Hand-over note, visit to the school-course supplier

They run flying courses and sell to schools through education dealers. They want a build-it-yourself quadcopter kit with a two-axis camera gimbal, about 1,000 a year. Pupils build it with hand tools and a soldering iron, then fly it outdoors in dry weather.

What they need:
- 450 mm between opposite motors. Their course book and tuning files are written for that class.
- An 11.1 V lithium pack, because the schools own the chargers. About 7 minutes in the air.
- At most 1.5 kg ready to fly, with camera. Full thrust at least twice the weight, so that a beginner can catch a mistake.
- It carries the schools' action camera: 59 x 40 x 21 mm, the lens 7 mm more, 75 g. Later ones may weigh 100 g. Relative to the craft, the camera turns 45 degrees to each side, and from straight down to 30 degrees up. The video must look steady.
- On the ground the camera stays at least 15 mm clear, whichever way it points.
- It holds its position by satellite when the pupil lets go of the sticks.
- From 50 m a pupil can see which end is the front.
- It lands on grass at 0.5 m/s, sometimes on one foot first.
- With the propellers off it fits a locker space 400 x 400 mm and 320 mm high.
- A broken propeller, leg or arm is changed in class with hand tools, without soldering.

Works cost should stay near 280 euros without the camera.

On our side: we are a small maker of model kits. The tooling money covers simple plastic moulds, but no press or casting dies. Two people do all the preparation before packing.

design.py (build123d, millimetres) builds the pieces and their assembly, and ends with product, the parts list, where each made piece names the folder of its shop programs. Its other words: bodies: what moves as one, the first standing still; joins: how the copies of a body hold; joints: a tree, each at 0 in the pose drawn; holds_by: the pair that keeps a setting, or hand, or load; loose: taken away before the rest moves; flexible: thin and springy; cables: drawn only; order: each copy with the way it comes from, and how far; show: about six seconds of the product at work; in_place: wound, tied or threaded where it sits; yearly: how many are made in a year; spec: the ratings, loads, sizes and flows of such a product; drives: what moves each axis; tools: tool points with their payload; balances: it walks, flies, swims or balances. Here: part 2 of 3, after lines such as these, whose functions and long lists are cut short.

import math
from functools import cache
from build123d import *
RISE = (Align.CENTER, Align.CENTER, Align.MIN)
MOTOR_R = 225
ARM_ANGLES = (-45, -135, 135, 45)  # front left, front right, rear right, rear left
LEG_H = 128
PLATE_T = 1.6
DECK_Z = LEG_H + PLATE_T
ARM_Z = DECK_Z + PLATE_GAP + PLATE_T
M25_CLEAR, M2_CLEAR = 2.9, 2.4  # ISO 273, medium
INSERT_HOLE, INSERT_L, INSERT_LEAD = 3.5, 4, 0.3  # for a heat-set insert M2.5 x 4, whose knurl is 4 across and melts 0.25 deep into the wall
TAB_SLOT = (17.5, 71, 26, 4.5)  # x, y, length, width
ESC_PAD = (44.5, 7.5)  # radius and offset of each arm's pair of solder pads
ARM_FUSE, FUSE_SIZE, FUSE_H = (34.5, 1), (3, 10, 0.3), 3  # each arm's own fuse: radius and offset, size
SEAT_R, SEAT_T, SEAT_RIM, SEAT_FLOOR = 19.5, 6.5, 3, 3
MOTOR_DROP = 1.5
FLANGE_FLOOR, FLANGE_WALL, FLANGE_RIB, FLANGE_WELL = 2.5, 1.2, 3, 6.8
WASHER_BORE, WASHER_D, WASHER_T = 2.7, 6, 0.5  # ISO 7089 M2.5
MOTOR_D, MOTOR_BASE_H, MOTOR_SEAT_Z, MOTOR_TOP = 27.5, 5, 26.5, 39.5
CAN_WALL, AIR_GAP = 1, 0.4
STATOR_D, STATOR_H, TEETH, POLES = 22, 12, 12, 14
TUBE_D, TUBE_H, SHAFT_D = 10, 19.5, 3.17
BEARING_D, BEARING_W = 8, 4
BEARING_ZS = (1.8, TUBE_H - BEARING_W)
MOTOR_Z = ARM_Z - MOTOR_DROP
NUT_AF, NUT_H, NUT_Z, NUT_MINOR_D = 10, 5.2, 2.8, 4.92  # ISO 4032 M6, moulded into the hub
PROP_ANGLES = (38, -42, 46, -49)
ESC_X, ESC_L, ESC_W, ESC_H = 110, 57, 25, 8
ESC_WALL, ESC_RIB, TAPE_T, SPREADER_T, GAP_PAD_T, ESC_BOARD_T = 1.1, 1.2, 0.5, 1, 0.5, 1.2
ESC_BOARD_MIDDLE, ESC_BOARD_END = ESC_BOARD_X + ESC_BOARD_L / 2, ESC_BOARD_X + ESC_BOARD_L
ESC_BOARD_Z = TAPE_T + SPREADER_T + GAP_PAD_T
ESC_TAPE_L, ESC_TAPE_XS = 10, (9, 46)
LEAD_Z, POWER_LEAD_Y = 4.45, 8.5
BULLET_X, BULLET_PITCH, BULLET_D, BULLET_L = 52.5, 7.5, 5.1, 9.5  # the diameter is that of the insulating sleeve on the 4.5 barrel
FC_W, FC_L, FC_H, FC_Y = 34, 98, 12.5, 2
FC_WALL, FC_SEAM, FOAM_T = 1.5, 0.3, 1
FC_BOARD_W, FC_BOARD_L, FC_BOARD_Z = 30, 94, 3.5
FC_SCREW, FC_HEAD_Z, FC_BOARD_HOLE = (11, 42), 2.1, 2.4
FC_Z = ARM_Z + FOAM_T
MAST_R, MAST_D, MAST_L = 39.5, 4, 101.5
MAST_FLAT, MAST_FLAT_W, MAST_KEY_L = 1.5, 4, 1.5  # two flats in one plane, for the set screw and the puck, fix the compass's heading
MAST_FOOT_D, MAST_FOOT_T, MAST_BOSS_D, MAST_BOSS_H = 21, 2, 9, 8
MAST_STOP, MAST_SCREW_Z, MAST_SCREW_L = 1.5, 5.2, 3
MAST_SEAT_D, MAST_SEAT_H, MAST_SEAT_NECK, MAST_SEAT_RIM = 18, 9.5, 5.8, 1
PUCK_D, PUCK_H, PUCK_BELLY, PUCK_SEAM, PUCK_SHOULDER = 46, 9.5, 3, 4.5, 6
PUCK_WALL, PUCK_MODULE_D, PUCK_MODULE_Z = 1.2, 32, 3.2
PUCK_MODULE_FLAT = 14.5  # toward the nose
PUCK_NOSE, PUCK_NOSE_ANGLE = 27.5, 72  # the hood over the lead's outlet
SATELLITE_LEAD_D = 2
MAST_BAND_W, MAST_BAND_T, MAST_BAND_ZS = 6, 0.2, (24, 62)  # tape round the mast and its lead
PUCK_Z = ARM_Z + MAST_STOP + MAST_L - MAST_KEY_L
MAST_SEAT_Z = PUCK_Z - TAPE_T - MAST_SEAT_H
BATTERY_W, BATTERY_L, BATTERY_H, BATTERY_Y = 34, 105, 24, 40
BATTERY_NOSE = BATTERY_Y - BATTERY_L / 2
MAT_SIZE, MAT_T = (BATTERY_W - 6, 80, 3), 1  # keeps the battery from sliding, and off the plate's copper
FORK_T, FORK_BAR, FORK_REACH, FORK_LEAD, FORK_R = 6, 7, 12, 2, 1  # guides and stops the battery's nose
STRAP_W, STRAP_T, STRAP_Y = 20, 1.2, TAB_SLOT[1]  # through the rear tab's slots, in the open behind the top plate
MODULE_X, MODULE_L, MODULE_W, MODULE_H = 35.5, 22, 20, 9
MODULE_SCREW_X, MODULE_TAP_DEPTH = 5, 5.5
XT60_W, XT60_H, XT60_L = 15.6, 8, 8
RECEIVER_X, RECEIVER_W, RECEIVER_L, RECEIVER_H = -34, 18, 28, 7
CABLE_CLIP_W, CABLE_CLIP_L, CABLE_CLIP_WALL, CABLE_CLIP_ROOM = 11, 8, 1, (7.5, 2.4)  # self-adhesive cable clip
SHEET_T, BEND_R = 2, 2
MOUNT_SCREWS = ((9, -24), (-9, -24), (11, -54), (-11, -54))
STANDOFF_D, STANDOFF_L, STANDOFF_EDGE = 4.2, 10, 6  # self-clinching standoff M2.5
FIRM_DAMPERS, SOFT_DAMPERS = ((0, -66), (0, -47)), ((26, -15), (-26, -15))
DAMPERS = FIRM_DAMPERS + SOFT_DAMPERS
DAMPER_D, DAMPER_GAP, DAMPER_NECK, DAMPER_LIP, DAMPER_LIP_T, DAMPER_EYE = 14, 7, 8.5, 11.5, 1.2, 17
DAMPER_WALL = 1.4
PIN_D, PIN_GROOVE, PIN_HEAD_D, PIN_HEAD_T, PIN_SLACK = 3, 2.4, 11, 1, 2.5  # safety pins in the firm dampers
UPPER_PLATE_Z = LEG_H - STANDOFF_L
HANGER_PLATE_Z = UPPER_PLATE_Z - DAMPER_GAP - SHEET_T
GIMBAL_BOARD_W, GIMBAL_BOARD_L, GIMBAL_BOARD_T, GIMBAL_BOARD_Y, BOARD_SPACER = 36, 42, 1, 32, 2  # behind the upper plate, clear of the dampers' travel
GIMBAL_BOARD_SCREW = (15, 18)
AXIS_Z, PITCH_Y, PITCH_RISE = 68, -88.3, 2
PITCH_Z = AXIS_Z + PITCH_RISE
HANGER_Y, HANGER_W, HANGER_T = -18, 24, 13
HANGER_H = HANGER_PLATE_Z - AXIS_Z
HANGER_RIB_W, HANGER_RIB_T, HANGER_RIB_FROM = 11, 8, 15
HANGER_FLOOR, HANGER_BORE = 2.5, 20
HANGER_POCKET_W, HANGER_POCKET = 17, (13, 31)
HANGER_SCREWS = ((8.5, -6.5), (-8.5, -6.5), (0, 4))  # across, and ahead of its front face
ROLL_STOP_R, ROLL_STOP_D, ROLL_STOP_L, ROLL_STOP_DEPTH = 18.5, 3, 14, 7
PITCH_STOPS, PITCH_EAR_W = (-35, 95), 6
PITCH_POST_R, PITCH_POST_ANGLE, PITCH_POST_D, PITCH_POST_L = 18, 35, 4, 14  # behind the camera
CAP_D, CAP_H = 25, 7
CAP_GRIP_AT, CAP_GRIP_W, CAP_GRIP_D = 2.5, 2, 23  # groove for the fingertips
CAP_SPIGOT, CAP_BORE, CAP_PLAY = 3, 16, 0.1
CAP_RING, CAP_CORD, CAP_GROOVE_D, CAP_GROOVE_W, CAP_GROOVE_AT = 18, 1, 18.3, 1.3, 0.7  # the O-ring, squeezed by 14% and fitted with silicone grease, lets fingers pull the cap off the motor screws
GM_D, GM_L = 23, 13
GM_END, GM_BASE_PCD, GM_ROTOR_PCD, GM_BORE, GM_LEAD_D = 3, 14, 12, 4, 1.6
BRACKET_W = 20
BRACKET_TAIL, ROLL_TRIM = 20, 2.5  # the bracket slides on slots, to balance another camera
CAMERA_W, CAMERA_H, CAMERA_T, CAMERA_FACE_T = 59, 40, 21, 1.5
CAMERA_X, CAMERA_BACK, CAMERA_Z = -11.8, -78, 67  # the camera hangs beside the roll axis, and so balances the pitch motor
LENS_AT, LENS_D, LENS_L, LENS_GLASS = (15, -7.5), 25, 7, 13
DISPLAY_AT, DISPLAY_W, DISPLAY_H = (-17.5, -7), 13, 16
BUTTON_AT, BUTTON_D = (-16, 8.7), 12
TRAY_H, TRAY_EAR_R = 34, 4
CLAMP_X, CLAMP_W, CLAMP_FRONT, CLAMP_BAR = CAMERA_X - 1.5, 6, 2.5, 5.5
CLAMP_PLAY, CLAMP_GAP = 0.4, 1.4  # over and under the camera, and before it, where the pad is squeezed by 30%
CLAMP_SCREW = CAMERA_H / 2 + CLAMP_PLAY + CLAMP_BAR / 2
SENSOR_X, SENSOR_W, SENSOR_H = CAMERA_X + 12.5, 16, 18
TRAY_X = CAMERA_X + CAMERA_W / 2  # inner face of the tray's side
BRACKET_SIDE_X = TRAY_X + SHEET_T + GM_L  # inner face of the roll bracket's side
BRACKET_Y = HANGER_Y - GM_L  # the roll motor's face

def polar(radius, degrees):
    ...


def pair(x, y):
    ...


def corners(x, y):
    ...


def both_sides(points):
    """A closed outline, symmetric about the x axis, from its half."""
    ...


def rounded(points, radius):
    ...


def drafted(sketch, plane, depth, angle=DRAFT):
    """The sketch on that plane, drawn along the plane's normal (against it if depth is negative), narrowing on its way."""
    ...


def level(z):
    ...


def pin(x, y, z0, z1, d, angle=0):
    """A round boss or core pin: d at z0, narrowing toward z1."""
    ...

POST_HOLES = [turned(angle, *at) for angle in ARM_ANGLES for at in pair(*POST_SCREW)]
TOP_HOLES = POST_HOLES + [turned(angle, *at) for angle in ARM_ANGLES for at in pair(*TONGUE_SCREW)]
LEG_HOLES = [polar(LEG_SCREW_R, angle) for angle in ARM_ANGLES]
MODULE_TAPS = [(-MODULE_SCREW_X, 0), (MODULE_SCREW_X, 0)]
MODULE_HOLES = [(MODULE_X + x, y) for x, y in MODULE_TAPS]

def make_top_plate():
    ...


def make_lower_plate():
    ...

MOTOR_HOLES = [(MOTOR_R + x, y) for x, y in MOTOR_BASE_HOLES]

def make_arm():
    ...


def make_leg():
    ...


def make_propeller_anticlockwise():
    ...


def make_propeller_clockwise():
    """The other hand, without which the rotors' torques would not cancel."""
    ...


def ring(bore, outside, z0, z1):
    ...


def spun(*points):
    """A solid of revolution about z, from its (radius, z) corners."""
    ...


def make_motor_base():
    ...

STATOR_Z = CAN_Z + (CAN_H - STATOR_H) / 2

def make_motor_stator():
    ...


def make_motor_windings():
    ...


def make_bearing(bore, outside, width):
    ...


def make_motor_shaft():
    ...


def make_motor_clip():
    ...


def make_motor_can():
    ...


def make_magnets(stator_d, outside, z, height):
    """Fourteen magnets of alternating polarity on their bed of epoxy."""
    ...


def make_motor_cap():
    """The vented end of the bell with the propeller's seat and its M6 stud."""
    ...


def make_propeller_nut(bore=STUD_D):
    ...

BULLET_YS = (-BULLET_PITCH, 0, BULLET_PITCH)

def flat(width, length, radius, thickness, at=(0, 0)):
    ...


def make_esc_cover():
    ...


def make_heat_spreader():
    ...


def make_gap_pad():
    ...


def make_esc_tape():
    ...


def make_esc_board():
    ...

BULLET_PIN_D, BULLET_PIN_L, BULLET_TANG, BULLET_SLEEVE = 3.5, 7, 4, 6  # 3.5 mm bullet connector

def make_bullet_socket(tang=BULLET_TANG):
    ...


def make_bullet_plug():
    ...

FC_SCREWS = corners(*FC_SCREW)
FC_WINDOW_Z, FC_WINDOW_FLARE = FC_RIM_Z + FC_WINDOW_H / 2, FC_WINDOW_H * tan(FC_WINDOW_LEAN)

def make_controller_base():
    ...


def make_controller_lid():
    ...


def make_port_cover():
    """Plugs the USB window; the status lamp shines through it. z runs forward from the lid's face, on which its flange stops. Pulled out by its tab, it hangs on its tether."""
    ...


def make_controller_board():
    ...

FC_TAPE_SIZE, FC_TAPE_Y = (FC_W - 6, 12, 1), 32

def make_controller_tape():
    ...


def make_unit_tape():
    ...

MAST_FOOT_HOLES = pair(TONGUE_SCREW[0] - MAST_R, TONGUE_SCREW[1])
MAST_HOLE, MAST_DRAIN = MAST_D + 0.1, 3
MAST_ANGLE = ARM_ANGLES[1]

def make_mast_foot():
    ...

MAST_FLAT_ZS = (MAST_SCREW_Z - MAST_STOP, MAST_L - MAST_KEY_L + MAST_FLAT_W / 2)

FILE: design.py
def make_mast():
    with BuildPart() as mast:
        Cylinder(MAST_D / 2, MAST_L, align=RISE)
        with Locations(*[(MAST_FLAT, 0, z) for z in MAST_FLAT_ZS]):
            Box(MAST_D, MAST_D, MAST_FLAT_W, align=(Align.MIN, Align.CENTER, Align.CENTER), mode=Mode.SUBTRACT)
    return mast.part


def make_mast_band():
    """Wound round the mast and its lead, which lies toward +x."""
    with BuildPart() as band:
        with BuildSketch():
            for wider, mode in ((MAST_BAND_T, Mode.ADD), (0, Mode.SUBTRACT)):
                SlotCenterPoint((SATELLITE_LEAD_D / 2, 0), (0, 0), MAST_D + 2 * wider, mode=mode)
        extrude(amount=MAST_BAND_W)
    return band.part


MAST_SEAT_FLARE = (MAST_SEAT_D - MAST_SEAT_NECK) / 2


def make_mast_seat():
    neck, r, under = MAST_SEAT_NECK / 2, MAST_SEAT_D / 2, MAST_SEAT_H - MAST_SEAT_RIM
    with BuildPart() as seat:
        with BuildSketch(Plane.XZ):
            with BuildLine():
                Polyline((r, under), (r, MAST_SEAT_H), (MAST_HOLE / 2, MAST_SEAT_H), (MAST_HOLE / 2, 0), (neck, 0), (neck, under - MAST_SEAT_FLARE))
                RadiusArc((neck, under - MAST_SEAT_FLARE), (r, under), MAST_SEAT_FLARE)
            make_face()
        revolve(axis=Axis.Z)
    return seat.part


PUCK_TAPE_BORE, PUCK_TAPE_D = MAST_D + 1, MAST_SEAT_D - 1


def make_puck_tape():
    with BuildPart() as tape:
        add(ring(PUCK_TAPE_BORE, PUCK_TAPE_D, 0, TAPE_T))
    return tape.part


PUCK_OUTLET_R = SATELLITE_LEAD_D / 2 + 0.05


def puck_base_room():
    """The dish's inside: the ledge and the flat for the satellite module, the D-shaped hole for the mast, and the lower half of the lead's outlet."""
    r, module, rim, top = PUCK_D / 2, PUCK_MODULE_D / 2, PUCK_MODULE_Z + 0.8, PUCK_SEAM + 0.8
    with BuildPart(mode=Mode.PRIVATE) as room:
        add(spun((0, PUCK_WALL), (MAST_SEAT_D / 2 + 1, PUCK_WALL), (module - 1.2, PUCK_WALL + 1.1), (module - 1.15, PUCK_MODULE_Z), (module + 0.25, PUCK_MODULE_Z),
                 (module + 0.3, rim), (module + 1.25, rim), (module + 1.3, PUCK_WALL + 1.7), (r - 2.5, PUCK_BELLY + 0.8), (r - 2.4, top), (0, top)))
        with BuildSketch():
            Circle(module + 0.8)
            split(bisect_by=Plane.XZ.offset(PUCK_MODULE_FLAT + 0.2))
        extrude(amount=rim, mode=Mode.SUBTRACT)
        with BuildSketch():
            Circle(MAST_HOLE / 2)
            split(bisect_by=Plane.YZ.rotated((0, 0, MAST_ANGLE)).offset(MAST_FLAT + 0.05), keep=Keep.BOTTOM)
        extrude(amount=PUCK_WALL)
        with BuildSketch(Plane.YZ.rotated((0, 0, PUCK_NOSE_ANGLE)).offset(module)):
            with Locations((0, PUCK_SEAM)):
                Circle(PUCK_OUTLET_R)
                Rectangle(2 * PUCK_OUTLET_R, 2, align=(Align.CENTER, Align.MIN))
        extrude(amount=r - module + 1)
    return room.part


def make_puck_base():
    r, lip = PUCK_D / 2, PUCK_D / 2 - PUCK_WALL - 0.2
    with BuildPart() as base:
        add(spun((0, 0), (MAST_SEAT_D / 2 + 1, 0), (r - 0.9, PUCK_BELLY - 0.2), (r - 0.1, PUCK_BELLY + 0.5), (r, PUCK_SEAM), (lip, PUCK_SEAM), (lip - 0.05, PUCK_SEAM + 0.8), (0, PUCK_SEAM + 0.8)))
        add(puck_base_room(), mode=Mode.SUBTRACT)
    return base.part


def dome(radius, shoulder, crown):
    with BuildPart(mode=Mode.PRIVATE) as solid:
        with BuildSketch(Plane.XZ) as section:
            with BuildLine():
                Polyline((0, crown), (0, PUCK_SEAM), (radius, PUCK_SEAM), (radius - 0.05, shoulder))
                TangentArc((0, crown), (radius - 0.05, shoulder), tangent=(1, 0))
            make_face()
        revolve(axis=Axis.Z)
    return solid.part


def puck_dome_room():
    """The dome's inside, and the upper half of the lead's outlet."""
    with BuildPart(mode=Mode.PRIVATE) as room:
        add(dome(PUCK_D / 2 - PUCK_WALL, PUCK_SHOULDER - 0.6, PUCK_H - PUCK_WALL))
        with BuildSketch(Plane.YZ):
            with Locations((0, PUCK_SEAM)):
                Circle(PUCK_OUTLET_R)
        extrude(amount=PUCK_NOSE + 1)
    return room.part


def make_puck_dome():
    with BuildPart() as cover:
        add(dome(PUCK_D / 2, PUCK_SHOULDER, PUCK_H))
        fillet(cover.edges().filter_by(GeomType.CIRCLE).filter_by_position(Axis.Z, PUCK_SHOULDER - 0.01, PUCK_SHOULDER + 0.01), 1)
        add(drafted(rounded(both_sides([(PUCK_NOSE, 2), (PUCK_D / 2 - 3, 4.5)]), 0.6), level(PUCK_SEAM), PUCK_SHOULDER - PUCK_SEAM + 0.3, 3))
        add(puck_dome_room(), mode=Mode.SUBTRACT)
    return cover.part


def make_satellite_module():
    with BuildPart() as module:
        Cylinder(PUCK_MODULE_D / 2, 1, align=RISE)
        split(bisect_by=Plane.XZ.offset(PUCK_MODULE_FLAT), keep=Keep.BOTTOM)
        with Locations((0, 0, 1)):
            Box(18, 18, 2, align=RISE)  # ceramic patch antenna
        with Locations((7, 0, -1.4)):
            Box(9.7, 10, 1.4, align=RISE)  # receiver chip
        with Locations((-7, 0, -0.9)):
            Box(3, 3, 0.9, align=RISE)  # compass chip
    return module.part


# ---------------------------------------------------------------- supply and radio

def make_arm_fuse():
    with BuildPart() as fuse:
        add(flat(*FUSE_SIZE, FUSE_H))
    return fuse.part


def make_battery():
    with BuildPart() as battery:
        Box(BATTERY_W, BATTERY_L, BATTERY_H, align=RISE)
        fillet(battery.edges(), 2)
    return battery.part


def make_battery_mat():
    with BuildPart() as mat:
        add(flat(*MAT_SIZE, MAT_T))
    return mat.part


def fork_corners():
    """y = 0 lies at the battery's nose; the prongs open toward the tail."""
    inner = BATTERY_W / 2 + 0.3
    half = [(inner, 0), (inner, FORK_REACH - 3 * FORK_LEAD), (inner + FORK_LEAD, FORK_REACH), (inner + FORK_T, FORK_REACH), (inner + FORK_T, -FORK_BAR)]
    return [*[(-x, y) for x, y in half], *half[::-1]]


def make_battery_fork():
    with BuildPart() as fork:
        extrude(rounded(fork_corners(), FORK_R), FORK_T, dir=(0, 0, 1))
    return fork.part


def make_cable_clip():
    """Stuck on at z = 0. The leads run along y, and are slipped in under its lip."""
    (wide, high), wall = CABLE_CLIP_ROOM, CABLE_CLIP_WALL
    x, roof = wide / 2, wall + high
    with BuildPart() as clip:
        with BuildSketch(Plane.XZ):
            Polygon((-CABLE_CLIP_W / 2, 0), (CABLE_CLIP_W / 2, 0), (CABLE_CLIP_W / 2, wall), (-x, wall), (-x, roof), (x, roof), (x + wall / 2, wall + 0.6), (x + wall, roof),
                    (x + wall, roof + wall), (-x - wall, roof + wall), (-x - wall, wall), (-CABLE_CLIP_W / 2, wall), align=None)
        extrude(amount=CABLE_CLIP_L / 2, both=True)
    return clip.part


def make_battery_strap():
    """Closed round the battery, and round the plate's web between the rear tab's slots."""
    web, half, top = TAB_SLOT[0] - TAB_SLOT[3] / 2, BATTERY_W / 2, MAT_T + BATTERY_H
    side = [(web, -PLATE_T), (web, 0), (half, MAT_T + 1), (half, top - 0.8), (half - 0.8, top)]
    with BuildPart() as strap:
        with BuildSketch(Plane.XZ):
            inside = Polygon(*side, *[(-x, z) for x, z in side[::-1]], align=None)
            offset(amount=STRAP_T)
            add(inside, mode=Mode.SUBTRACT)
        extrude(amount=STRAP_W / 2, both=True)
    return strap.part


def xt60_section(inset=0):
    w, h = XT60_W / 2 - inset, XT60_H / 2 - inset
    with BuildSketch(mode=Mode.PRIVATE) as section:
        Polygon((-w, -h), (w - 2, -h), (w, 2 - h), (w, h - 2), (w - 2, h), (-w, h), align=None)  # the cut corners key it
    return section.sketch


def make_power_module():
    with BuildPart() as module:
        Box(MODULE_L, MODULE_W, MODULE_H, align=RISE)
        fillet(module.edges().filter_by(Axis.X), 2)
        mouth = Plane((MODULE_L / 2, 0, MODULE_H / 2), (0, 1, 0), (1, 0, 0))
        extrude(mouth * xt60_section(), XT60_L)
        extrude(mouth.offset(1) * xt60_section(1), XT60_L, mode=Mode.SUBTRACT)
        add([pin(x, y, 0, MODULE_TAP_DEPTH, 2.5) for x, y in MODULE_TAPS], mode=Mode.SUBTRACT)  # M2.5
    return module.part


def make_battery_plug():
    with BuildPart() as plug:
        extrude(Plane.YZ * xt60_section(), XT60_L)
        extrude(Plane.YZ * xt60_section(0.98), 1.5 - XT60_L)
    return plug.part


def make_receiver():
    with BuildPart() as receiver:
        Box(RECEIVER_W, RECEIVER_L, RECEIVER_H, align=RISE)
        fillet(receiver.edges(), 1)
    return receiver.part


# ---------------------------------------------------------------- gimbal

HANGER_HOLES = [(x, HANGER_Y - ahead) for x, ahead in HANGER_SCREWS]
GIMBAL_BOARD_HOLES = [(x, GIMBAL_BOARD_Y + y) for x, y in corners(*GIMBAL_BOARD_SCREW)]
GIMBAL_BOARD_Z = HANGER_PLATE_Z + SHEET_T + BOARD_SPACER
SIDE_EYE_FRONT, SIDE_EYE_BACK = SOFT_DAMPERS[0][1] - DAMPER_EYE / 2, SOFT_DAMPERS[0][1] + DAMPER_EYE / 2
DAMPER_WAIST = 9  # half the lower plate's width behind the hanger, where the leads pass it


def damper_plate_outline(ahead, behind):
    """A cross with eyes for the dampers. ahead, behind: its corners on the +x side, before and after that side's eye."""
    front, (side, middle), r = FIRM_DAMPERS[0][1], SOFT_DAMPERS[0], DAMPER_EYE / 2
    with BuildSketch(mode=Mode.PRIVATE) as plate:
        with BuildLine():
            RadiusArc((0, front - r), (r, front), -r)
            Polyline((r, front), *ahead, (side, SIDE_EYE_FRONT))
            ThreePointArc((side, SIDE_EYE_FRONT), (side + r, middle), (side, SIDE_EYE_BACK))
            Polyline((side, SIDE_EYE_BACK), *behind, (0, behind[-1][1] if behind else SIDE_EYE_BACK))
            mirror(about=Plane.YZ)
        make_face()
        fillet([v for v in plate.vertices() if any(math.dist((abs(v.X), v.Y), at) < 0.01 for at in ahead + behind)], 2)
        with Locations(*DAMPERS):
            Circle(DAMPER_NECK / 2, mode=Mode.SUBTRACT)
    return plate.sketch


def upper_damper_outline():
    half, front = MOUNT_SCREWS[2][0] + STANDOFF_EDGE, MOUNT_SCREWS[2][1] - STANDOFF_EDGE
    with BuildSketch(mode=Mode.PRIVATE) as plate:
        add(damper_plate_outline([(DAMPER_EYE / 2, front - 3), (half, front), (half, SIDE_EYE_FRONT)], []))
        with Locations((0, MOUNT_SCREWS[0][1] - STANDOFF_EDGE - 4.5)):
            RectangleRounded(22, 9, 3.5, mode=Mode.SUBTRACT)
    return plate.sketch


def lower_damper_outline():
    r, half = DAMPER_EYE / 2, GIMBAL_BOARD_W / 2
    front, back = GIMBAL_BOARD_Y - GIMBAL_BOARD_L / 2, GIMBAL_BOARD_Y + GIMBAL_BOARD_L / 2
    with BuildSketch(mode=Mode.PRIVATE) as plate:
        add(damper_plate_outline([(r, SIDE_EYE_FRONT - 6), (r + 6, SIDE_EYE_FRONT)],
                                 [(DAMPER_WAIST + 3, SIDE_EYE_BACK), (DAMPER_WAIST, SIDE_EYE_BACK + 3), (DAMPER_WAIST, front), (half, front), (half, back)]))
        with Locations((0, GIMBAL_BOARD_Y + 1)):
            RectangleRounded(GIMBAL_BOARD_W - 11, GIMBAL_BOARD_L - 12, 4, mode=Mode.SUBTRACT)
        with Locations(*HANGER_HOLES):
            Circle(M25_CLEAR / 2, mode=Mode.SUBTRACT)
    return plate.sketch


def make_upper_damper_plate():
    with BuildPart() as plate:
        extrude(upper_damper_outline(), SHEET_T, dir=(0, 0, 1))
        with Locations(*MOUNT_SCREWS):
            Hole(STANDOFF_D / 2)
    return plate.part


def make_lower_damper_plate():
    with BuildPart() as plate:
        extrude(lower_damper_outline(), SHEET_T, dir=(0, 0, 1))
        with Locations(*GIMBAL_BOARD_HOLES):
            Hole(1)  # M2
    return plate.part


DAMPER_END = DAMPER_GAP / 2 + SHEET_T + DAMPER_LIP_T
PIN_CATCH_Z = DAMPER_END + PIN_SLACK


def make_damper():
    """A hollow rubber ball with a groove at each end; z = 0 lies midway between the plates."""
    gap, neck, lip = DAMPER_GAP / 2, DAMPER_NECK / 2, DAMPER_LIP / 2
    top = DAMPER_END
    with BuildPart() as damper:
        with BuildSketch(Plane.XZ):
            with BuildLine():
                TangentArc((DAMPER_D / 2, 0), (lip - 0.3, gap), tangent=(0, 1))
                Polyline((lip - 0.3, gap), (neck, gap), (neck, gap + SHEET_T), (lip, gap + SHEET_T), (lip - 0.6, top), (neck - DAMPER_WALL, top), (neck - DAMPER_WALL, gap - 0.6))
                TangentArc((DAMPER_D / 2 - DAMPER_WALL, 0), (neck - DAMPER_WALL, gap - 0.6), tangent=(0, 1))
                mirror(about=Plane.XZ)
            make_face()
        revolve(axis=Axis.Z)
    return damper.part


def make_safety_pin():
    """Plugs into a damper's lower neck. Its washer stands free over the upper one, and catches the gimbal if the rubber lets go."""
    r, groove, head, plug, above = PIN_D / 2, PIN_GROOVE / 2, PIN_HEAD_D / 2, DAMPER_NECK / 2 - DAMPER_WALL + 0.2, PIN_CATCH_Z + PIN_HEAD_T
    with BuildPart() as safety:
        add(spun((0, -DAMPER_END - PIN_HEAD_T), (head, -DAMPER_END - PIN_HEAD_T), (head, -DAMPER_END), (plug, -DAMPER_END), (plug, -DAMPER_GAP / 2), (r, 1 - DAMPER_GAP / 2),
                 (r, PIN_CATCH_Z), (groove, PIN_CATCH_Z), (groove, above), (r, above), (groove - 0.3, above + 1.5), (0, above + 1.5)))
    return safety.part


def gimbal_board_outline():
    with BuildSketch(mode=Mode.PRIVATE) as outline:
        RectangleRounded(GIMBAL_BOARD_W, GIMBAL_BOARD_L, 1.5)
    return outline.sketch


def make_gimbal_board():
    with BuildPart() as board:
        extrude(gimbal_board_outline(), GIMBAL_BOARD_T)
        with Locations(*corners(*GIMBAL_BOARD_SCREW)):
            Hole(M2_CLEAR / 2)
    return board.part


GM_BASE_HOLES = [polar(GM_BASE_PCD / 2, 45 + 90 * k) for k in range(4)]
GM_ROTOR_HOLES = [polar(GM_ROTOR_PCD / 2, 45 + 90 * k) for k in range(4)]
HANGER_TAP_DEPTH, HANGER_DRILL_DEPTH = 5.5, 7.5
HANGER_RIB_R, HANGER_POCKET_R = 3, 3.5
ROLL_STOP_HOLE = ROLL_STOP_D - 0.02  # an undersize dowel reamer: only its press fit keeps the stop pin in
ROLL_STOP_DRILL, ROLL_STOP_DRILL_DEPTH = ROLL_STOP_D - 0.2, ROLL_STOP_DEPTH + 0.8


def make_hanger():
    """z runs forward along the roll axis from the motor's seat, y up."""
    with BuildPart() as hanger:
        with BuildSketch():
            Circle(HANGER_W / 2)
            Rectangle(HANGER_W, HANGER_H, align=(Align.CENTER, Align.MIN))
        extrude(amount=-HANGER_T)
        with BuildSketch() as rib:
            with Locations((0, HANGER_RIB_FROM)):
                Rectangle(HANGER_RIB_W, HANGER_H - HANGER_RIB_FROM, align=(Align.CENTER, Align.MIN))
            fillet(rib.vertices().group_by(Axis.Y)[0], HANGER_RIB_R)
        extrude(amount=HANGER_RIB_T)
        with BuildSketch(level(-HANGER_T)):
            Circle(HANGER_BORE / 2)
            with Locations((0, sum(HANGER_POCKET) / 2)):
                RectangleRounded(HANGER_POCKET_W, HANGER_POCKET[1] - HANGER_POCKET[0], HANGER_POCKET_R)
        extrude(amount=HANGER_T - HANGER_FLOOR, mode=Mode.SUBTRACT)
        with Locations(*GM_BASE_HOLES):
            Hole(M2_CLEAR / 2)
        with Locations((0, ROLL_STOP_R, HANGER_RIB_T)):
            Hole(ROLL_STOP_HOLE / 2, ROLL_STOP_DEPTH)  # reamed H7, tight on the m6 dowel
            Hole(ROLL_STOP_DRILL / 2, ROLL_STOP_DRILL_DEPTH)
        with Locations(Plane((0, HANGER_H, 0), (1, 0, 0), (0, 1, 0))):
            with Locations(*[(x, -ahead) for x, ahead in HANGER_SCREWS]):
                Hole(1.25, HANGER_TAP_DEPTH)  # M2.5
                Hole(1.025, HANGER_DRILL_DEPTH)
    return hanger.part


CAP_LEAD, CAP_EDGE, CAP_END_T = 0.4, 1, 1.5


def make_hanger_cap():
    r, spigot = CAP_D / 2, (HANGER_BORE - CAP_PLAY) / 2
    with BuildPart() as cap:
        add(spun((CAP_BORE / 2, -CAP_SPIGOT), (spigot - CAP_LEAD / 2, -CAP_SPIGOT), (spigot, CAP_LEAD - CAP_SPIGOT), (spigot, 0), (r, 0), (r, CAP_H - CAP_EDGE), (r - CAP_EDGE, CAP_H),
                 (0, CAP_H), (0, CAP_H - CAP_END_T), (CAP_BORE / 2, CAP_H - CAP_END_T)))
        add(ring(CAP_GROOVE_D, CAP_D, -CAP_GROOVE_AT - CAP_GROOVE_W, -CAP_GROOVE_AT), mode=Mode.SUBTRACT)
        add(ring(CAP_GRIP_D, CAP_D + 1, CAP_GRIP_AT, CAP_GRIP_AT + CAP_GRIP_W), mode=Mode.SUBTRACT)
    return cap.part


def make_cap_ring():
    with BuildPart() as o_ring:
        Torus((CAP_RING + CAP_CORD) / 2, CAP_CORD / 2)
    return o_ring.part


GM_TUBE_D, GM_STATOR_D, GM_STATOR_H, GM_MAGNET_T = 10, 18, 6, 1.1  # 0.012 N m a root watt: 0.033 N m from 16 ohms on 11.1 V
GM_SHAFT_D, GM_BEARING_D, GM_BEARING_W = 5, 8, 2.5  # MR85ZZ
GM_TUBE_H, GM_STATOR_Z = GM_L - GM_END - 0.2, (GM_L - GM_STATOR_H) / 2
GM_BEARING_ZS = (0.8, GM_TUBE_H - GM_BEARING_W)
GM_CAN_BORE = GM_STATOR_D + 2 * (AIR_GAP + GM_MAGNET_T)


def make_gimbal_motor_base():
    low, high = GM_BEARING_ZS
    with BuildPart() as base:
        add([ring(GM_BEARING_D, GM_D, 0, GM_END), ring(GM_BEARING_D, GM_TUBE_D, GM_END, GM_TUBE_H)])
        add(ring(GM_BEARING_D - 0.8, GM_TUBE_D, low + GM_BEARING_W, high))  # the shoulder between the bearings
        with Locations(*GM_BASE_HOLES):
            Hole(1)  # M2
        with Locations(Plane((GM_D / 2, 0, GM_END / 2), z_dir=(1, 0, 0))):
            Hole(GM_LEAD_D / 2, 4)  # the lead leaves at the side
    return base.part


def make_gimbal_motor_stator():
    with BuildPart() as stator:
        add(ring(GM_TUBE_D, GM_STATOR_D, GM_STATOR_Z, GM_STATOR_Z + GM_STATOR_H))
        with PolarLocations(GM_STATOR_D / 2, TEETH):
            Box(6, 0.8, 2 * GM_L, mode=Mode.SUBTRACT)
    return stator.part


def make_gimbal_motor_rotor():
    """The bell with its hollow shaft, which ends in a retaining ring."""
    r, bore, shaft, inside = GM_D / 2, GM_BORE / 2, GM_SHAFT_D / 2, GM_CAN_BORE / 2
    collar, low, high = shaft + 0.4, GM_BEARING_ZS[0] - 0.05, GM_TUBE_H + 0.05
    with BuildPart() as rotor:
        add(spun((bore, 0.2), (collar, 0.2), (collar, low), (shaft, low), (shaft, high), (collar, high), (collar, GM_L - GM_END), (inside, GM_L - GM_END),
                 (inside, GM_END + 0.3), (r, GM_END + 0.3), (r, GM_L - 0.5), (r - 0.5, GM_L), (bore, GM_L)))
        with Locations(*[(x, y, GM_L) for x, y in GM_ROTOR_HOLES]):
            Hole(1, GM_END)  # M2
    return rotor.part


CSK_D = 4.5  # for ISO 10642 M2
TRAY_SCREWS = [(PITCH_Y + y, z) for y, z in GM_ROTOR_HOLES]  # y, and z from the pitch axis
PITCH_POST = polar(PITCH_POST_R, PITCH_POST_ANGLE)  # y and z from the pitch axis
TRAY_LEFT, TRAY_NARROW = CAMERA_X - CAMERA_W / 2 + 1, TRAY_X - 7
TRAY_MID = CAMERA_Z - PITCH_Z
CLAMP_HOLES = [(CLAMP_X, TRAY_MID + z) for z in (CLAMP_SCREW, -CLAMP_SCREW)]


def angle_section(x0, back, side, y1):
    """A sheet with one bend, from above: a leg along x whose rear face lies at y = back, and a leg running forward whose inner face lies at x = side."""
    with BuildSketch(mode=Mode.PRIVATE) as section:
        Polygon((x0, back), (x0, back - SHEET_T), (side, back - SHEET_T), (side, y1), (side + SHEET_T, y1), (side + SHEET_T, back), align=None)
        fillet(section.vertices().sort_by_distance((side, back - SHEET_T, 0))[0], BEND_R)
        fillet(section.vertices().sort_by_distance((side + SHEET_T, back, 0))[0], BEND_R + SHEET_T)
    return section.sketch


def bracket_side():
    """The roll bracket's side from +x: y, and z from the roll axis."""
    r, post = BRACKET_W / 2, (PITCH_Y + PITCH_POST[0], PITCH_RISE + PITCH_POST[1])
    root, bend = PITCH_Y + 2.5 * r, BRACKET_Y - r
    with BuildSketch(mode=Mode.PRIVATE) as side:
        Polygon((PITCH_Y, PITCH_RISE - r), (root, PITCH_RISE - r), (bend, -r), (0, -r), (0, r), (bend, r), (root, PITCH_RISE + r), (PITCH_Y, PITCH_RISE + r), align=None)
        with Locations((PITCH_Y, PITCH_RISE)):
            Circle(r)
        with Locations(post):
            Circle(PITCH_POST_D)
        fillet(side.vertices().sort_by_distance((*post, 0))[:3].filter_by_position(Axis.Y, PITCH_RISE + r - 0.01, PITCH_RISE + r + 0.01), 2)
        with Locations(post, *[(PITCH_Y + y, PITCH_RISE + z) for y, z in GM_BASE_HOLES]):
            Circle(M2_CLEAR / 2, mode=Mode.SUBTRACT)
    return side.sketch


def make_roll_bracket():
    """Drawn in place in x and y; z = 0 is the height of the roll axis."""
    rotor_x, rotor_z = GM_ROTOR_HOLES[0]
    with BuildPart() as bracket:
        extrude(angle_section(-BRACKET_TAIL, BRACKET_Y, BRACKET_SIDE_X, PITCH_Y - BRACKET_W), BRACKET_W, both=True)
        extrude(Plane.YZ * bracket_side(), 2 * BRACKET_SIDE_X, both=True, mode=Mode.INTERSECT)
        fillet(bracket.edges().filter_by(Axis.Y).group_by(Axis.X)[0], 2)
        with BuildSketch(Plane.XZ.offset(-BRACKET_Y)):
            with Locations(*pair(0, rotor_z)):
                SlotCenterToCenter(2 * (rotor_x + ROLL_TRIM), M2_CLEAR)
        extrude(amount=SHEET_T, mode=Mode.SUBTRACT)
    return bracket.part


def tray_back():
    """The tray's back from the front, up to its bend: x, and z from the axis."""
    r, top, bottom = BRACKET_W / 2, TRAY_MID + TRAY_H / 2, TRAY_MID - TRAY_H / 2
    with BuildSketch(mode=Mode.PRIVATE) as back:
        Polygon((TRAY_LEFT, top), (TRAY_LEFT, bottom), (TRAY_NARROW - 8, bottom), (TRAY_NARROW, -r), (TRAY_X + 5, -r), (TRAY_X + 5, r), (TRAY_NARROW, r), (TRAY_NARROW - 8, top), align=None)
        with Locations((CLAMP_X, TRAY_MID)):
            SlotCenterToCenter(2 * CLAMP_SCREW, 2 * TRAY_EAR_R, rotation=90)
        fillet([v for v in back.vertices() if v.X <= TRAY_NARROW and abs(v.Y - TRAY_MID) <= TRAY_H / 2 + 0.01], 2)
        with Locations(*CLAMP_HOLES):
            Circle(M25_CLEAR / 2, mode=Mode.SUBTRACT)
        with Locations(((TRAY_LEFT + CLAMP_X) / 2, TRAY_MID)):
            RectangleRounded(18, TRAY_H - 12, 3, mode=Mode.SUBTRACT)
    return back.sketch


def make_camera_tray():
    """Drawn in place in x and y; z = 0 is the height of the pitch axis."""
    with BuildPart() as tray:
        extrude(angle_section(TRAY_LEFT, CAMERA_BACK + SHEET_T, TRAY_X, PITCH_Y - BRACKET_W / 2), CAMERA_H, both=True)
        extrude(Plane.XZ * tray_back(), -2 * PITCH_Y, dir=(0, -1, 0), mode=Mode.INTERSECT)
        with BuildSketch(Plane.YZ):
            SlotCenterPoint((0, 0), (PITCH_Y, 0), BRACKET_W)
            with Locations((CAMERA_BACK - BEND_R, 0)):
                Rectangle(CAMERA_T, 2 * CAMERA_H, align=(Align.MIN, Align.CENTER))
        extrude(amount=CAMERA_W, both=True, mode=Mode.INTERSECT)
        beside_post = math.degrees(math.asin((PITCH_EAR_W + PITCH_POST_D) / 2 / PITCH_POST_R))
        with BuildSketch(Plane.YZ.offset(TRAY_X)):
            with Locations((PITCH_Y, 0)):
                for stop in PITCH_STOPS:
                    angle = PITCH_POST_ANGLE - stop - math.copysign(beside_post, stop)
                    SlotCenterPoint(polar(PITCH_POST_R / 2, angle), polar(PITCH_POST_R, angle), PITCH_EAR_W)
        extrude(amount=SHEET_T)  # the ears that meet the stop post
        with Locations(Plane((TRAY_X, 0, 0), (0, 1, 0), (-1, 0, 0))):
            with Locations(*TRAY_SCREWS):
                CounterSinkHole(M2_CLEAR / 2, CSK_D / 2, SHEET_T, 90)
    return tray.part


def clamp_outline():
    """x runs forward from the tray's back, y up from the camera's middle."""
    inner, outer, reach = CAMERA_H / 2 + CLAMP_PLAY, CAMERA_H / 2 + CLAMP_PLAY + CLAMP_BAR, CAMERA_T + CLAMP_GAP
    with BuildSketch(mode=Mode.PRIVATE) as clamp:
        Polygon(*both_sides([(reach, inner), (0, inner), (0, outer), (9, outer), (reach + CLAMP_FRONT, inner + CLAMP_FRONT)])[::-1], align=None)
        fillet([v for v in clamp.vertices() if v.X > 1], 1.5)
    return clamp.sketch


CLAMP_TAP_DEPTH, CLAMP_DRILL_DEPTH = 5, 7


def make_camera_clamp():
    with BuildPart() as clamp:
        extrude(clamp_outline(), CLAMP_W, dir=(0, 0, 1))
        with Locations(Plane((0, 0, CLAMP_W / 2), (0, 1, 0), (-1, 0, 0))):
            with Locations((CLAMP_SCREW, 0), (-CLAMP_SCREW, 0)):
                Hole(1.25, CLAMP_TAP_DEPTH)  # M2.5
                Hole(1.025, CLAMP_DRILL_DEPTH)
    return clamp.part


CLAMP_PAD_SIZE, CLAMP_PAD_T = (CLAMP_W - 1, CAMERA_H - 4, 1), 2


def make_clamp_pad():
    with BuildPart() as pad:
        add(flat(*CLAMP_PAD_SIZE, CLAMP_PAD_T))
    return pad.part


# The camera: z runs forward from its back, y up. It hangs upside down.
LENS_BORE, IMAGER_Z = 9, 12
CAMERA_SEAMS, MICROPHONES = (-15, 9), ((20, 15), (22.5, 15), (25, 15))


def make_camera_body():
    with BuildPart() as body:
        Box(CAMERA_W, CAMERA_H, CAMERA_T - CAMERA_FACE_T, align=RISE)
        fillet(body.edges().filter_by(Axis.Z) + body.edges().group_by(Axis.Z)[0], 2.2)
        with BuildSketch(Plane.YZ.offset(-CAMERA_W / 2)):
            with Locations((11, 12)):
                Circle(2.2)  # wireless button
        extrude(amount=-0.6)
        with BuildSketch(Plane.YZ.offset(-CAMERA_W / 2)):
            with Locations((-6, 11)):
                RectangleRounded(17, 9, 1.5)  # port door
        extrude(amount=0.3, mode=Mode.SUBTRACT)
        with BuildSketch(Plane.XZ.offset(-CAMERA_H / 2)):
            with Locations(*[(x, 11) for x in CAMERA_SEAMS]):
                Rectangle(0.8, 14)
        extrude(amount=0.4, mode=Mode.SUBTRACT)
        add(pin(*LENS_AT, IMAGER_Z, CAMERA_T, LENS_BORE), mode=Mode.SUBTRACT)
    return body.part

def make_camera_face():
    with BuildPart() as face:
        with BuildSketch(level(CAMERA_T - CAMERA_FACE_T)):
            RectangleRounded(CAMERA_W, CAMERA_H, 2.2)
        extrude(amount=CAMERA_FACE_T)
        fillet(face.faces().sort_by(Axis.Z)[-1].edges(), 1)
        with BuildSketch(level(CAMERA_T)):
            with Locations(DISPLAY_AT):
                RectangleRounded(DISPLAY_W, DISPLAY_H, 1)
            with Locations(BUTTON_AT):
                Circle(BUTTON_D / 2)
                Circle(BUTTON_D / 2 - 0.8, mode=Mode.SUBTRACT)
            with Locations((-6.5, 14), (-6.5, 7.5)):
                Circle(1.8)  # status lamps
            with Locations(*MICROPHONES):
                Circle(0.5)
        extrude(amount=-0.6, mode=Mode.SUBTRACT)
        add(pin(*LENS_AT, IMAGER_Z, CAMERA_T, LENS_BORE), mode=Mode.SUBTRACT)
    return face.part


def make_camera_display():
    with BuildPart() as display:
        with BuildSketch(level(CAMERA_T - 0.6)):
            with Locations(DISPLAY_AT):
                RectangleRounded(DISPLAY_W, DISPLAY_H, 1)
        extrude(amount=0.5)
    return display.part


def make_lens_barrel():
    r, glass = LENS_D / 2, LENS_GLASS / 2
    with BuildPart() as barrel:
        add(spun((LENS_BORE / 2, 0), (r, 0), (r - 0.4, LENS_L - 1), (r - 1.2, LENS_L), (r - 2.6, LENS_L), (glass, LENS_L - 1.6), (LENS_BORE / 2, LENS_L - 1.6)))
    return barrel.part


def make_lens_glass():
    with BuildPart() as glass:
        with BuildSketch(Plane.XZ):
            with BuildLine():
                Polyline((0, LENS_L + 0.6), (0, LENS_L - 1.6), (LENS_GLASS / 2, LENS_L - 1.6))
                TangentArc((0, LENS_L + 0.6), (LENS_GLASS / 2, LENS_L - 1.6), tangent=(1, 0))
            make_face()
        revolve(axis=Axis.Z)
    return glass.part


SENSOR_TAPE_SIZE = (SENSOR_W - 2, SENSOR_H - 2, 1)


def make_sensor_tape():
    with BuildPart() as tape:
        add(flat(*SENSOR_TAPE_SIZE, TAPE_T))
    return tape.part


def make_inertial_sensor():
    with BuildPart() as sensor:
        Box(SENSOR_W, SENSOR_H, 1.2, align=RISE)
        Box(4, 4, 2.1, align=RISE)
    return sensor.part


# ---------------------------------------------------------------- standard parts

def socket(screw_top, across, depth):
    with BuildSketch(level(screw_top), mode=Mode.PRIVATE) as hexagon:
        RegularPolygon(across / 2, 6, major_radius=False)
    return Solid.extrude(hexagon.sketch.face(), (0, 0, -depth))


def shank(d, length):
    return [(d / 2, 0.12 * d - length), (0.38 * d, -length), (0, -length)]


def make_button_screw(d, length, head, high, key):
    with BuildPart() as screw:
        with BuildSketch(Plane.XZ):
            with BuildLine():
                Polyline((head / 2, 0.15 * high), (head / 2, 0), (d / 2, 0), *shank(d, length), (0, high), (0.21 * head, high))
                RadiusArc((0.21 * head, high), (head / 2, 0.15 * high), 0.55 * head)
            make_face()
        revolve(axis=Axis.Z)
        add(socket(high, key, 0.65 * high), mode=Mode.SUBTRACT)
    return screw.part


def make_cap_screw(d, length, head, key):
    with BuildPart() as screw:
        add(spun((0, d), (head / 2 - 0.25, d), (head / 2, 0.9 * d), (head / 2, 0), (d / 2, 0), *shank(d, length)))
        add(socket(d, key, 0.55 * d), mode=Mode.SUBTRACT)
    return screw.part


def make_countersunk_screw(d, length, key):
    with BuildPart() as screw:
        add(spun((0, 0), (1.12 * d, 0), (d / 2, -0.62 * d), *shank(d, length)))
        add(socket(0, key, 0.44 * d), mode=Mode.SUBTRACT)
    return screw.part


def make_pan_screw(d, length, head, high, point=None):
    tip = [(d / 2, point - length), (0.2, -length), (0, -length)] if point else shank(d, length)
    with BuildPart() as screw:
        add(spun((0, high), (0.3 * head, high), (0.45 * head, 0.75 * high), (head / 2, 0.45 * high), (head / 2, 0), (d / 2, 0), *tip))
        with Locations((0, 0, high)):
            Box(0.5 * head, 0.5, high, mode=Mode.SUBTRACT)
            Box(0.5, 0.5 * head, high, mode=Mode.SUBTRACT)
    return screw.part


def make_set_screw(d, length, key):
    with BuildPart() as screw:
        add(spun((0, 0), (d / 2, 0), *shank(d, length)))
        add(socket(0, key, 1.2), mode=Mode.SUBTRACT)
    return screw.part


def make_dowel(d, length):
    with BuildPart() as dowel:
        Cylinder(d / 2, length, align=RISE)
        chamfer(dowel.edges().filter_by(GeomType.CIRCLE), 0.1 * d)
    return dowel.part


def make_sleeve(bore, outside, z0, z1):
    with BuildPart() as sleeve:
        add(ring(bore, outside, z0, z1))
    return sleeve.part


# ---------------------------------------------------------------- places

ARMS = [Rot(0, 0, angle) * Pos(0, 0, ARM_Z) for angle in ARM_ANGLES]
MOTORS = [arm * Pos(MOTOR_R, 0, -MOTOR_DROP) for arm in ARMS]
ROTORS = [Pos(*polar(MOTOR_R, angle), MOTOR_Z) * Rot(0, 0, blades) for angle, blades in zip(ARM_ANGLES, PROP_ANGLES)]
CLOCKWISE, ANTICLOCKWISE = ROTORS[0::2], ROTORS[1::2]
ESCS = [arm * Pos(ESC_X, 0, 0) for arm in ARMS]
# Each arm's power bullets stand on the lower plate, and x runs up from it. Plus has its socket there and minus its pin, so they can't be crossed
PLUS_PADS, MINUS_PADS = ([arm * Pos(ESC_PAD[0], side * ESC_PAD[1], DECK_Z - ARM_Z) * Rot(0, -90, 0) for arm in ARMS] for side in (1, -1))
MAST_AT = polar(MAST_R, MAST_ANGLE)
MAST_FOOT = ARMS[1] * Pos(MAST_R, 0, 0)
PUCK, OUTLET = Pos(*MAST_AT, PUCK_Z), Rot(0, 0, PUCK_NOSE_ANGLE)
CONTROLLER = Pos(0, FC_Y, FC_Z)
RECEIVER_Z = DECK_Z + FOAM_T
PLUG_X = MODULE_X + MODULE_L / 2 + XT60_L
FLIP, FORWARD, BACKWARD = Rot(180, 0, 0), Rot(90, 0, 0), Rot(-90, 0, 0)
HANGER = Pos(0, HANGER_Y, AXIS_Z) * FORWARD
PITCH_MOTOR = Location(Plane((BRACKET_SIDE_X, PITCH_Y, PITCH_Z), (0, 1, 0), (-1, 0, 0)))
POST = Pos(0, *PITCH_POST) * PITCH_MOTOR
CAMERA = Pos(CAMERA_X, CAMERA_BACK, CAMERA_Z) * FORWARD
LENS = CAMERA * Pos(*LENS_AT, CAMERA_T)
SENSOR = Pos(SENSOR_X, CAMERA_BACK + SHEET_T, PITCH_Z) * BACKWARD
TOP_CLIP, LOWER_CLIP_Y = (17, -19), 28
HANGER_CLIP, BRACKET_CLIP_Y = (HANGER_Y + HANGER_T / 2, AXIS_Z + 22), BRACKET_Y - 9
CABLE_CLIPS = [*[Pos(side * TOP_CLIP[0], TOP_CLIP[1], ARM_Z - PLATE_T) * Rot(0, 0, 90) * FLIP for side in (1, -1)], Pos(0, LOWER_CLIP_Y, LEG_H) * FLIP,
               Location(Plane((HANGER_W / 2, *HANGER_CLIP), (0, 1, 0), (1, 0, 0))), Location(Plane((BRACKET_SIDE_X + SHEET_T, BRACKET_CLIP_Y, AXIS_Z), (0, 0, 1), (1, 0, 0)))]
TONGUE_HOLES = TOP_HOLES[len(POST_HOLES):]
PLAIN_TOP_HOLES = POST_HOLES + TONGUE_HOLES[:2] + TONGUE_HOLES[4:]

if __name__ == "__main__":
    arm, leg, insert = make_arm(), make_leg(), make_sleeve(2.5, INSERT_HOLE, -INSERT_L, 0)  # the insert without its knurl
    short_screw, long_screw = (make_button_screw(2.5, length, 4.7, 1.4, 1.5) for length in (6, 8))
    motor_screw, small_screw, sunk_screw = make_cap_screw(3, 8, 5.5, 2.5), make_pan_screw(2, 5, 4, 1.6), make_countersunk_screw(2, 4, 1.3)
    case_screw, trim_screw, washer = make_pan_screw(2.2, 8, 4.2, 1.8, 1.8), make_cap_screw(2, 5, 3.8, 1.5), make_sleeve(WASHER_BORE, WASHER_D, 0, WASHER_T)
    base, stator, windings, bearing = make_motor_base(), make_motor_stator(), make_motor_windings(), make_bearing(SHAFT_D, BEARING_D, BEARING_W)
    shaft, clip, can, cap = make_motor_shaft(), make_motor_clip(), make_motor_can(), make_motor_cap()
    magnets = make_magnets(STATOR_D, MOTOR_D - 2 * CAN_WALL, STATOR_Z, STATOR_H)
    clockwise, anticlockwise, nut = make_propeller_clockwise(), make_propeller_anticlockwise(), make_propeller_nut()
    esc_tape, spreader, gap_pad, esc_board, esc_cover = make_esc_tape(), make_heat_spreader(), make_gap_pad(), make_esc_board(), make_esc_cover()
    bullet_socket, bullet_plug, controller_tape = make_bullet_socket(), make_bullet_plug(), make_controller_tape()
    power_socket, arm_fuse = make_bullet_socket(0), make_arm_fuse()
    damper, standoff, board_spacer = make_damper(), make_sleeve(2.5, STANDOFF_D, 0, STANDOFF_L), make_sleeve(2.2, 4, 0, BOARD_SPACER)
    cable_clip, mast_band = make_cable_clip(), make_mast_band()
    safety_pin, safety_washer = make_safety_pin(), make_sleeve(PIN_GROOVE, PIN_HEAD_D, PIN_CATCH_Z, PIN_CATCH_Z + PIN_HEAD_T)
    gimbal_base, gimbal_stator, gimbal_rotor = make_gimbal_motor_base(), make_gimbal_motor_stator(), make_gimbal_motor_rotor()
    gimbal_bearing, gimbal_magnets = make_bearing(GM_SHAFT_D, GM_BEARING_D, GM_BEARING_W), make_magnets(GM_STATOR_D, GM_CAN_BORE, GM_STATOR_Z, GM_STATOR_H)
    assembly = Compound(children=[
        Pos(0, 0, LEG_H) * make_lower_plate(),  # Lower plate-1
        Pos(0, 0, ARM_Z - PLATE_T) * make_top_plate(),  # Top plate-1
        *[place * arm for place in ARMS[:2]],  # Front arm
        *[place * arm for place in ARMS[2:]],  # Rear arm
        *[Rot(0, 0, angle) * leg for angle in ARM_ANGLES],  # Landing leg
        *[Pos(*at, ARM_Z - PLATE_T) * insert for at in TOP_HOLES],  # Insert
        *[Pos(*at, DECK_Z) * FLIP * insert for at in POST_HOLES],  # Insert
        *[Pos(*at, LEG_H) * insert for at in LEG_HOLES],  # Insert
        *[Pos(*at, ARM_Z) * short_screw for at in PLAIN_TOP_HOLES],  # Top plate screw
        *[Pos(*at, LEG_H - FLANGE_FLOOR) * FLIP * washer for at in POST_HOLES],  # Leg washer
        *[Pos(*at, LEG_H - FLANGE_FLOOR - WASHER_T) * FLIP * long_screw for at in POST_HOLES],  # Leg screw
        *[Pos(*at, DECK_Z) * short_screw for at in LEG_HOLES],  # Inner leg screw
        *[place * base for place in MOTORS],  # Motor base
        *[place * stator for place in MOTORS],  # Motor stator
        *[place * windings for place in MOTORS],  # Motor windings
        *[place * Pos(0, 0, z) * bearing for place in MOTORS for z in BEARING_ZS],  # Motor bearing
        *[place * shaft for place in ROTORS],  # Motor shaft
        *[place * clip for place in ROTORS],  # Motor clip
        *[place * can for place in ROTORS],  # Motor can
        *[place * magnets for place in ROTORS],  # Motor magnets
        *[place * cap for place in CLOCKWISE],  # Motor cap with left-hand stud
        *[place * cap for place in ANTICLOCKWISE],  # Motor cap with right-hand stud
        *[place * Pos(*at, -SEAT_T) * FLIP * motor_screw for place in ARMS for at in MOTOR_HOLES],  # Motor screw
        *[place * Pos(0, 0, MOTOR_SEAT_Z) * clockwise for place in CLOCKWISE],  # Clockwise propeller
        *[place * Pos(0, 0, MOTOR_SEAT_Z) * anticlockwise for place in ANTICLOCKWISE],  # Anticlockwise propeller
        *[place * Pos(0, 0, MOTOR_SEAT_Z + NUT_Z) * nut for place in CLOCKWISE],  # Left-hand nut
        *[place * Pos(0, 0, MOTOR_SEAT_Z + NUT_Z) * nut for place in ANTICLOCKWISE],  # Right-hand nut
        *[place * Pos(x, 0, 0) * esc_tape for place in ESCS for x in ESC_TAPE_XS],  # Speed controller tape
        *[place * Pos(ESC_BOARD_MIDDLE, 0, TAPE_T) * spreader for place in ESCS],  # Heat spreader
        *[place * Pos(ESC_BOARD_MIDDLE, 0, TAPE_T + SPREADER_T) * gap_pad for place in ESCS],  # Thermal pad
        *[place * Pos(0, 0, ESC_BOARD_Z) * esc_board for place in ESCS],  # Speed controller board
        *[place * esc_cover for place in ESCS],  # Speed controller cover
        *[place * Pos(BULLET_X, y, LEAD_Z) * bullet_socket for place in ESCS for y in BULLET_YS],  # Bullet socket
        *[place * Pos(BULLET_X + BULLET_L, y, LEAD_Z) * bullet_plug for place in ESCS for y in BULLET_YS],  # Bullet plug
        *[CONTROLLER * Pos(*at, -FOAM_T) * controller_tape for at in pair(0, FC_TAPE_Y)],  # Controller tape
        CONTROLLER * make_controller_base(),  # Controller base-1
        CONTROLLER * Pos(0, 0, FC_BOARD_Z) * make_controller_board(),  # Flight controller board-1
        CONTROLLER * make_controller_lid(),  # Controller lid-1
        CONTROLLER * Pos(0, -FC_L / 2, FC_WINDOW_Z) * FORWARD * make_port_cover(),  # Port cover-1
        *[CONTROLLER * Pos(*at, FC_HEAD_Z) * FLIP * case_screw for at in FC_SCREWS],  # Case screw
        MAST_FOOT * make_mast_foot(),  # Mast foot-1
        *[MAST_FOOT * Pos(*at, MAST_FOOT_T) * long_screw for at in MAST_FOOT_HOLES],  # Mast foot screw
        MAST_FOOT * Pos(MAST_FLAT + MAST_SCREW_L, 0, MAST_SCREW_Z) * Rot(0, 90, 0) * make_set_screw(2.5, MAST_SCREW_L, 1.3),  # Mast set screw-1
        MAST_FOOT * Pos(0, 0, MAST_STOP) * make_mast(),  # Mast-1
        *[Pos(*MAST_AT, ARM_Z + z) * OUTLET * mast_band for z in MAST_BAND_ZS],  # Mast band
        Pos(*MAST_AT, MAST_SEAT_Z) * make_mast_seat(),  # Mast seat-1
        PUCK * Pos(0, 0, -TAPE_T) * make_puck_tape(),  # Puck tape-1
        PUCK * make_puck_base(),  # Puck base-1
        PUCK * Pos(0, 0, PUCK_MODULE_Z) * make_satellite_module(),  # Satellite module-1
        PUCK * OUTLET * make_puck_dome(),  # Puck dome-1
        Pos(0, BATTERY_Y, DECK_Z) * make_battery_mat(),  # Battery mat-1
        Pos(0, BATTERY_Y, DECK_Z + MAT_T) * make_battery(),  # Battery-1
        Pos(0, STRAP_Y, DECK_Z) * make_battery_strap(),  # Battery strap-1
        Pos(0, BATTERY_NOSE, DECK_Z) * make_battery_fork(),  # Battery fork-1
        Pos(MODULE_X, 0, DECK_Z) * make_power_module(),  # Power module-1
        *[Pos(*at, LEG_H) * FLIP * short_screw for at in MODULE_HOLES],  # Module screw
        Pos(PLUG_X, 0, DECK_Z + MODULE_H / 2) * make_battery_plug(),  # Battery plug-1
        *[place * Pos(*ARM_FUSE, DECK_Z - ARM_Z) * arm_fuse for place in ARMS],  # Arm fuse
        *[place * power_socket for place in PLUS_PADS],  # Power socket
        *[place * Pos(BULLET_SLEEVE + BULLET_L, 0, 0) * Rot(0, 180, 0) * power_socket for place in MINUS_PADS],  # Power socket
        *[place * Pos(BULLET_L, 0, 0) * bullet_plug for place in PLUS_PADS],  # Power plug
        *[place * Pos(BULLET_SLEEVE, 0, 0) * Rot(0, 180, 0) * bullet_plug for place in MINUS_PADS],  # Power plug
        Pos(RECEIVER_X, 0, DECK_Z) * make_unit_tape(),  # Unit tape-1
        Pos(RECEIVER_X, 0, RECEIVER_Z) * make_receiver(),  # Radio receiver-1
        *[place * cable_clip for place in CABLE_CLIPS],  # Cable clip
        *[Pos(*at, DECK_Z) * short_screw for at in MOUNT_SCREWS],  # Gimbal mount screw
        *[Pos(*at, UPPER_PLATE_Z) * standoff for at in MOUNT_SCREWS],  # Gimbal mount standoff
        Pos(0, 0, UPPER_PLATE_Z) * make_upper_damper_plate(),  # Upper damper plate-1
        *[Pos(*at, UPPER_PLATE_Z - DAMPER_GAP / 2) * damper for at in FIRM_DAMPERS],  # Firm damper ball
        *[Pos(*at, UPPER_PLATE_Z - DAMPER_GAP / 2) * damper for at in SOFT_DAMPERS],  # Damper ball
        *[Pos(*at, UPPER_PLATE_Z - DAMPER_GAP / 2) * safety_pin for at in FIRM_DAMPERS],  # Safety pin
        *[Pos(*at, UPPER_PLATE_Z - DAMPER_GAP / 2) * safety_washer for at in FIRM_DAMPERS],  # Safety washer
        Pos(0, 0, HANGER_PLATE_Z) * make_lower_damper_plate(),  # Lower damper plate-1
        *[Pos(*at, HANGER_PLATE_Z + SHEET_T) * board_spacer for at in GIMBAL_BOARD_HOLES],  # Board spacer
        Pos(0, GIMBAL_BOARD_Y, GIMBAL_BOARD_Z) * Rot(0, 0, 180) * make_gimbal_board(),  # Gimbal board-1
        *[Pos(*at, GIMBAL_BOARD_Z + GIMBAL_BOARD_T) * small_screw for at in GIMBAL_BOARD_HOLES],  # Board screw
        HANGER * make_hanger(),  # Gimbal hanger-1
        *[Pos(*at, HANGER_PLATE_Z + SHEET_T) * short_screw for at in HANGER_HOLES],  # Hanger screw
        HANGER * Pos(0, ROLL_STOP_R, HANGER_RIB_T - ROLL_STOP_DEPTH) * make_dowel(ROLL_STOP_D, ROLL_STOP_L),  # Roll stop pin-1
        HANGER * Pos(0, 0, -HANGER_T) * FLIP * make_hanger_cap(),  # Hanger cap-1
        HANGER * Pos(0, 0, CAP_GROOVE_AT + CAP_GROOVE_W / 2 - HANGER_T) * make_cap_ring(),  # Cap O-ring-1
        HANGER * gimbal_base,  # Roll motor base-1
        HANGER * gimbal_stator,  # Roll motor stator-1
        *[HANGER * Pos(0, 0, z) * gimbal_bearing for z in GM_BEARING_ZS],  # Roll motor bearing
        HANGER * gimbal_rotor,  # Roll motor rotor-1
        HANGER * gimbal_magnets,  # Roll motor magnets-1
        PITCH_MOTOR * gimbal_base,  # Pitch motor base-1
        PITCH_MOTOR * gimbal_stator,  # Pitch motor stator-1
        *[PITCH_MOTOR * Pos(0, 0, z) * gimbal_bearing for z in GM_BEARING_ZS],  # Pitch motor bearing
        PITCH_MOTOR * gimbal_rotor,  # Pitch motor rotor-1
        PITCH_MOTOR * gimbal_magnets,  # Pitch motor magnets-1
        *[place * Pos(*at, -wall) * FLIP * small_screw for place, wall in ((HANGER, HANGER_FLOOR), (PITCH_MOTOR, SHEET_T)) for at in GM_BASE_HOLES],  # Gimbal motor screw
        Pos(0, 0, AXIS_Z) * make_roll_bracket(),  # Roll bracket-1
        *[HANGER * Pos(*at, GM_L + SHEET_T) * trim_screw for at in GM_ROTOR_HOLES],  # Trim screw
        *[Pos(TRAY_X, y, PITCH_Z + z) * Rot(0, -90, 0) * sunk_screw for y, z in TRAY_SCREWS],  # Rotor screw
        Pos(0, 0, PITCH_Z) * make_camera_tray(),  # Camera tray-1
        POST * make_sleeve(2, PITCH_POST_D, 0, PITCH_POST_L),  # Pitch stop post-1
        POST * Pos(0, 0, -SHEET_T) * FLIP * small_screw,  # Post screw-1
        SENSOR * make_sensor_tape(),  # Sensor tape-1
        SENSOR * Pos(0, 0, TAPE_T) * make_inertial_sensor(),  # Inertial sensor-1
        Location(Plane((CLAMP_X + CLAMP_W / 2, CAMERA_BACK, CAMERA_Z), (0, -1, 0), (-1, 0, 0))) * make_camera_clamp(),  # Camera clamp-1
        Pos(CLAMP_X, CAMERA_BACK - CAMERA_T - CLAMP_GAP, CAMERA_Z) * BACKWARD * make_clamp_pad(),  # Clamp pad-1
        *[Pos(x, CAMERA_BACK + SHEET_T, PITCH_Z + z) * BACKWARD * short_screw for x, z in CLAMP_HOLES],  # Clamp screw
        CAMERA * make_camera_body(),  # Camera body-1
        CAMERA * make_camera_face(),  # Camera face-1
        CAMERA * make_camera_display(),  # Camera display-1
        LENS * make_lens_barrel(),  # Lens barrel-1
        LENS * make_lens_glass(),  # Lens glass-1
    ])
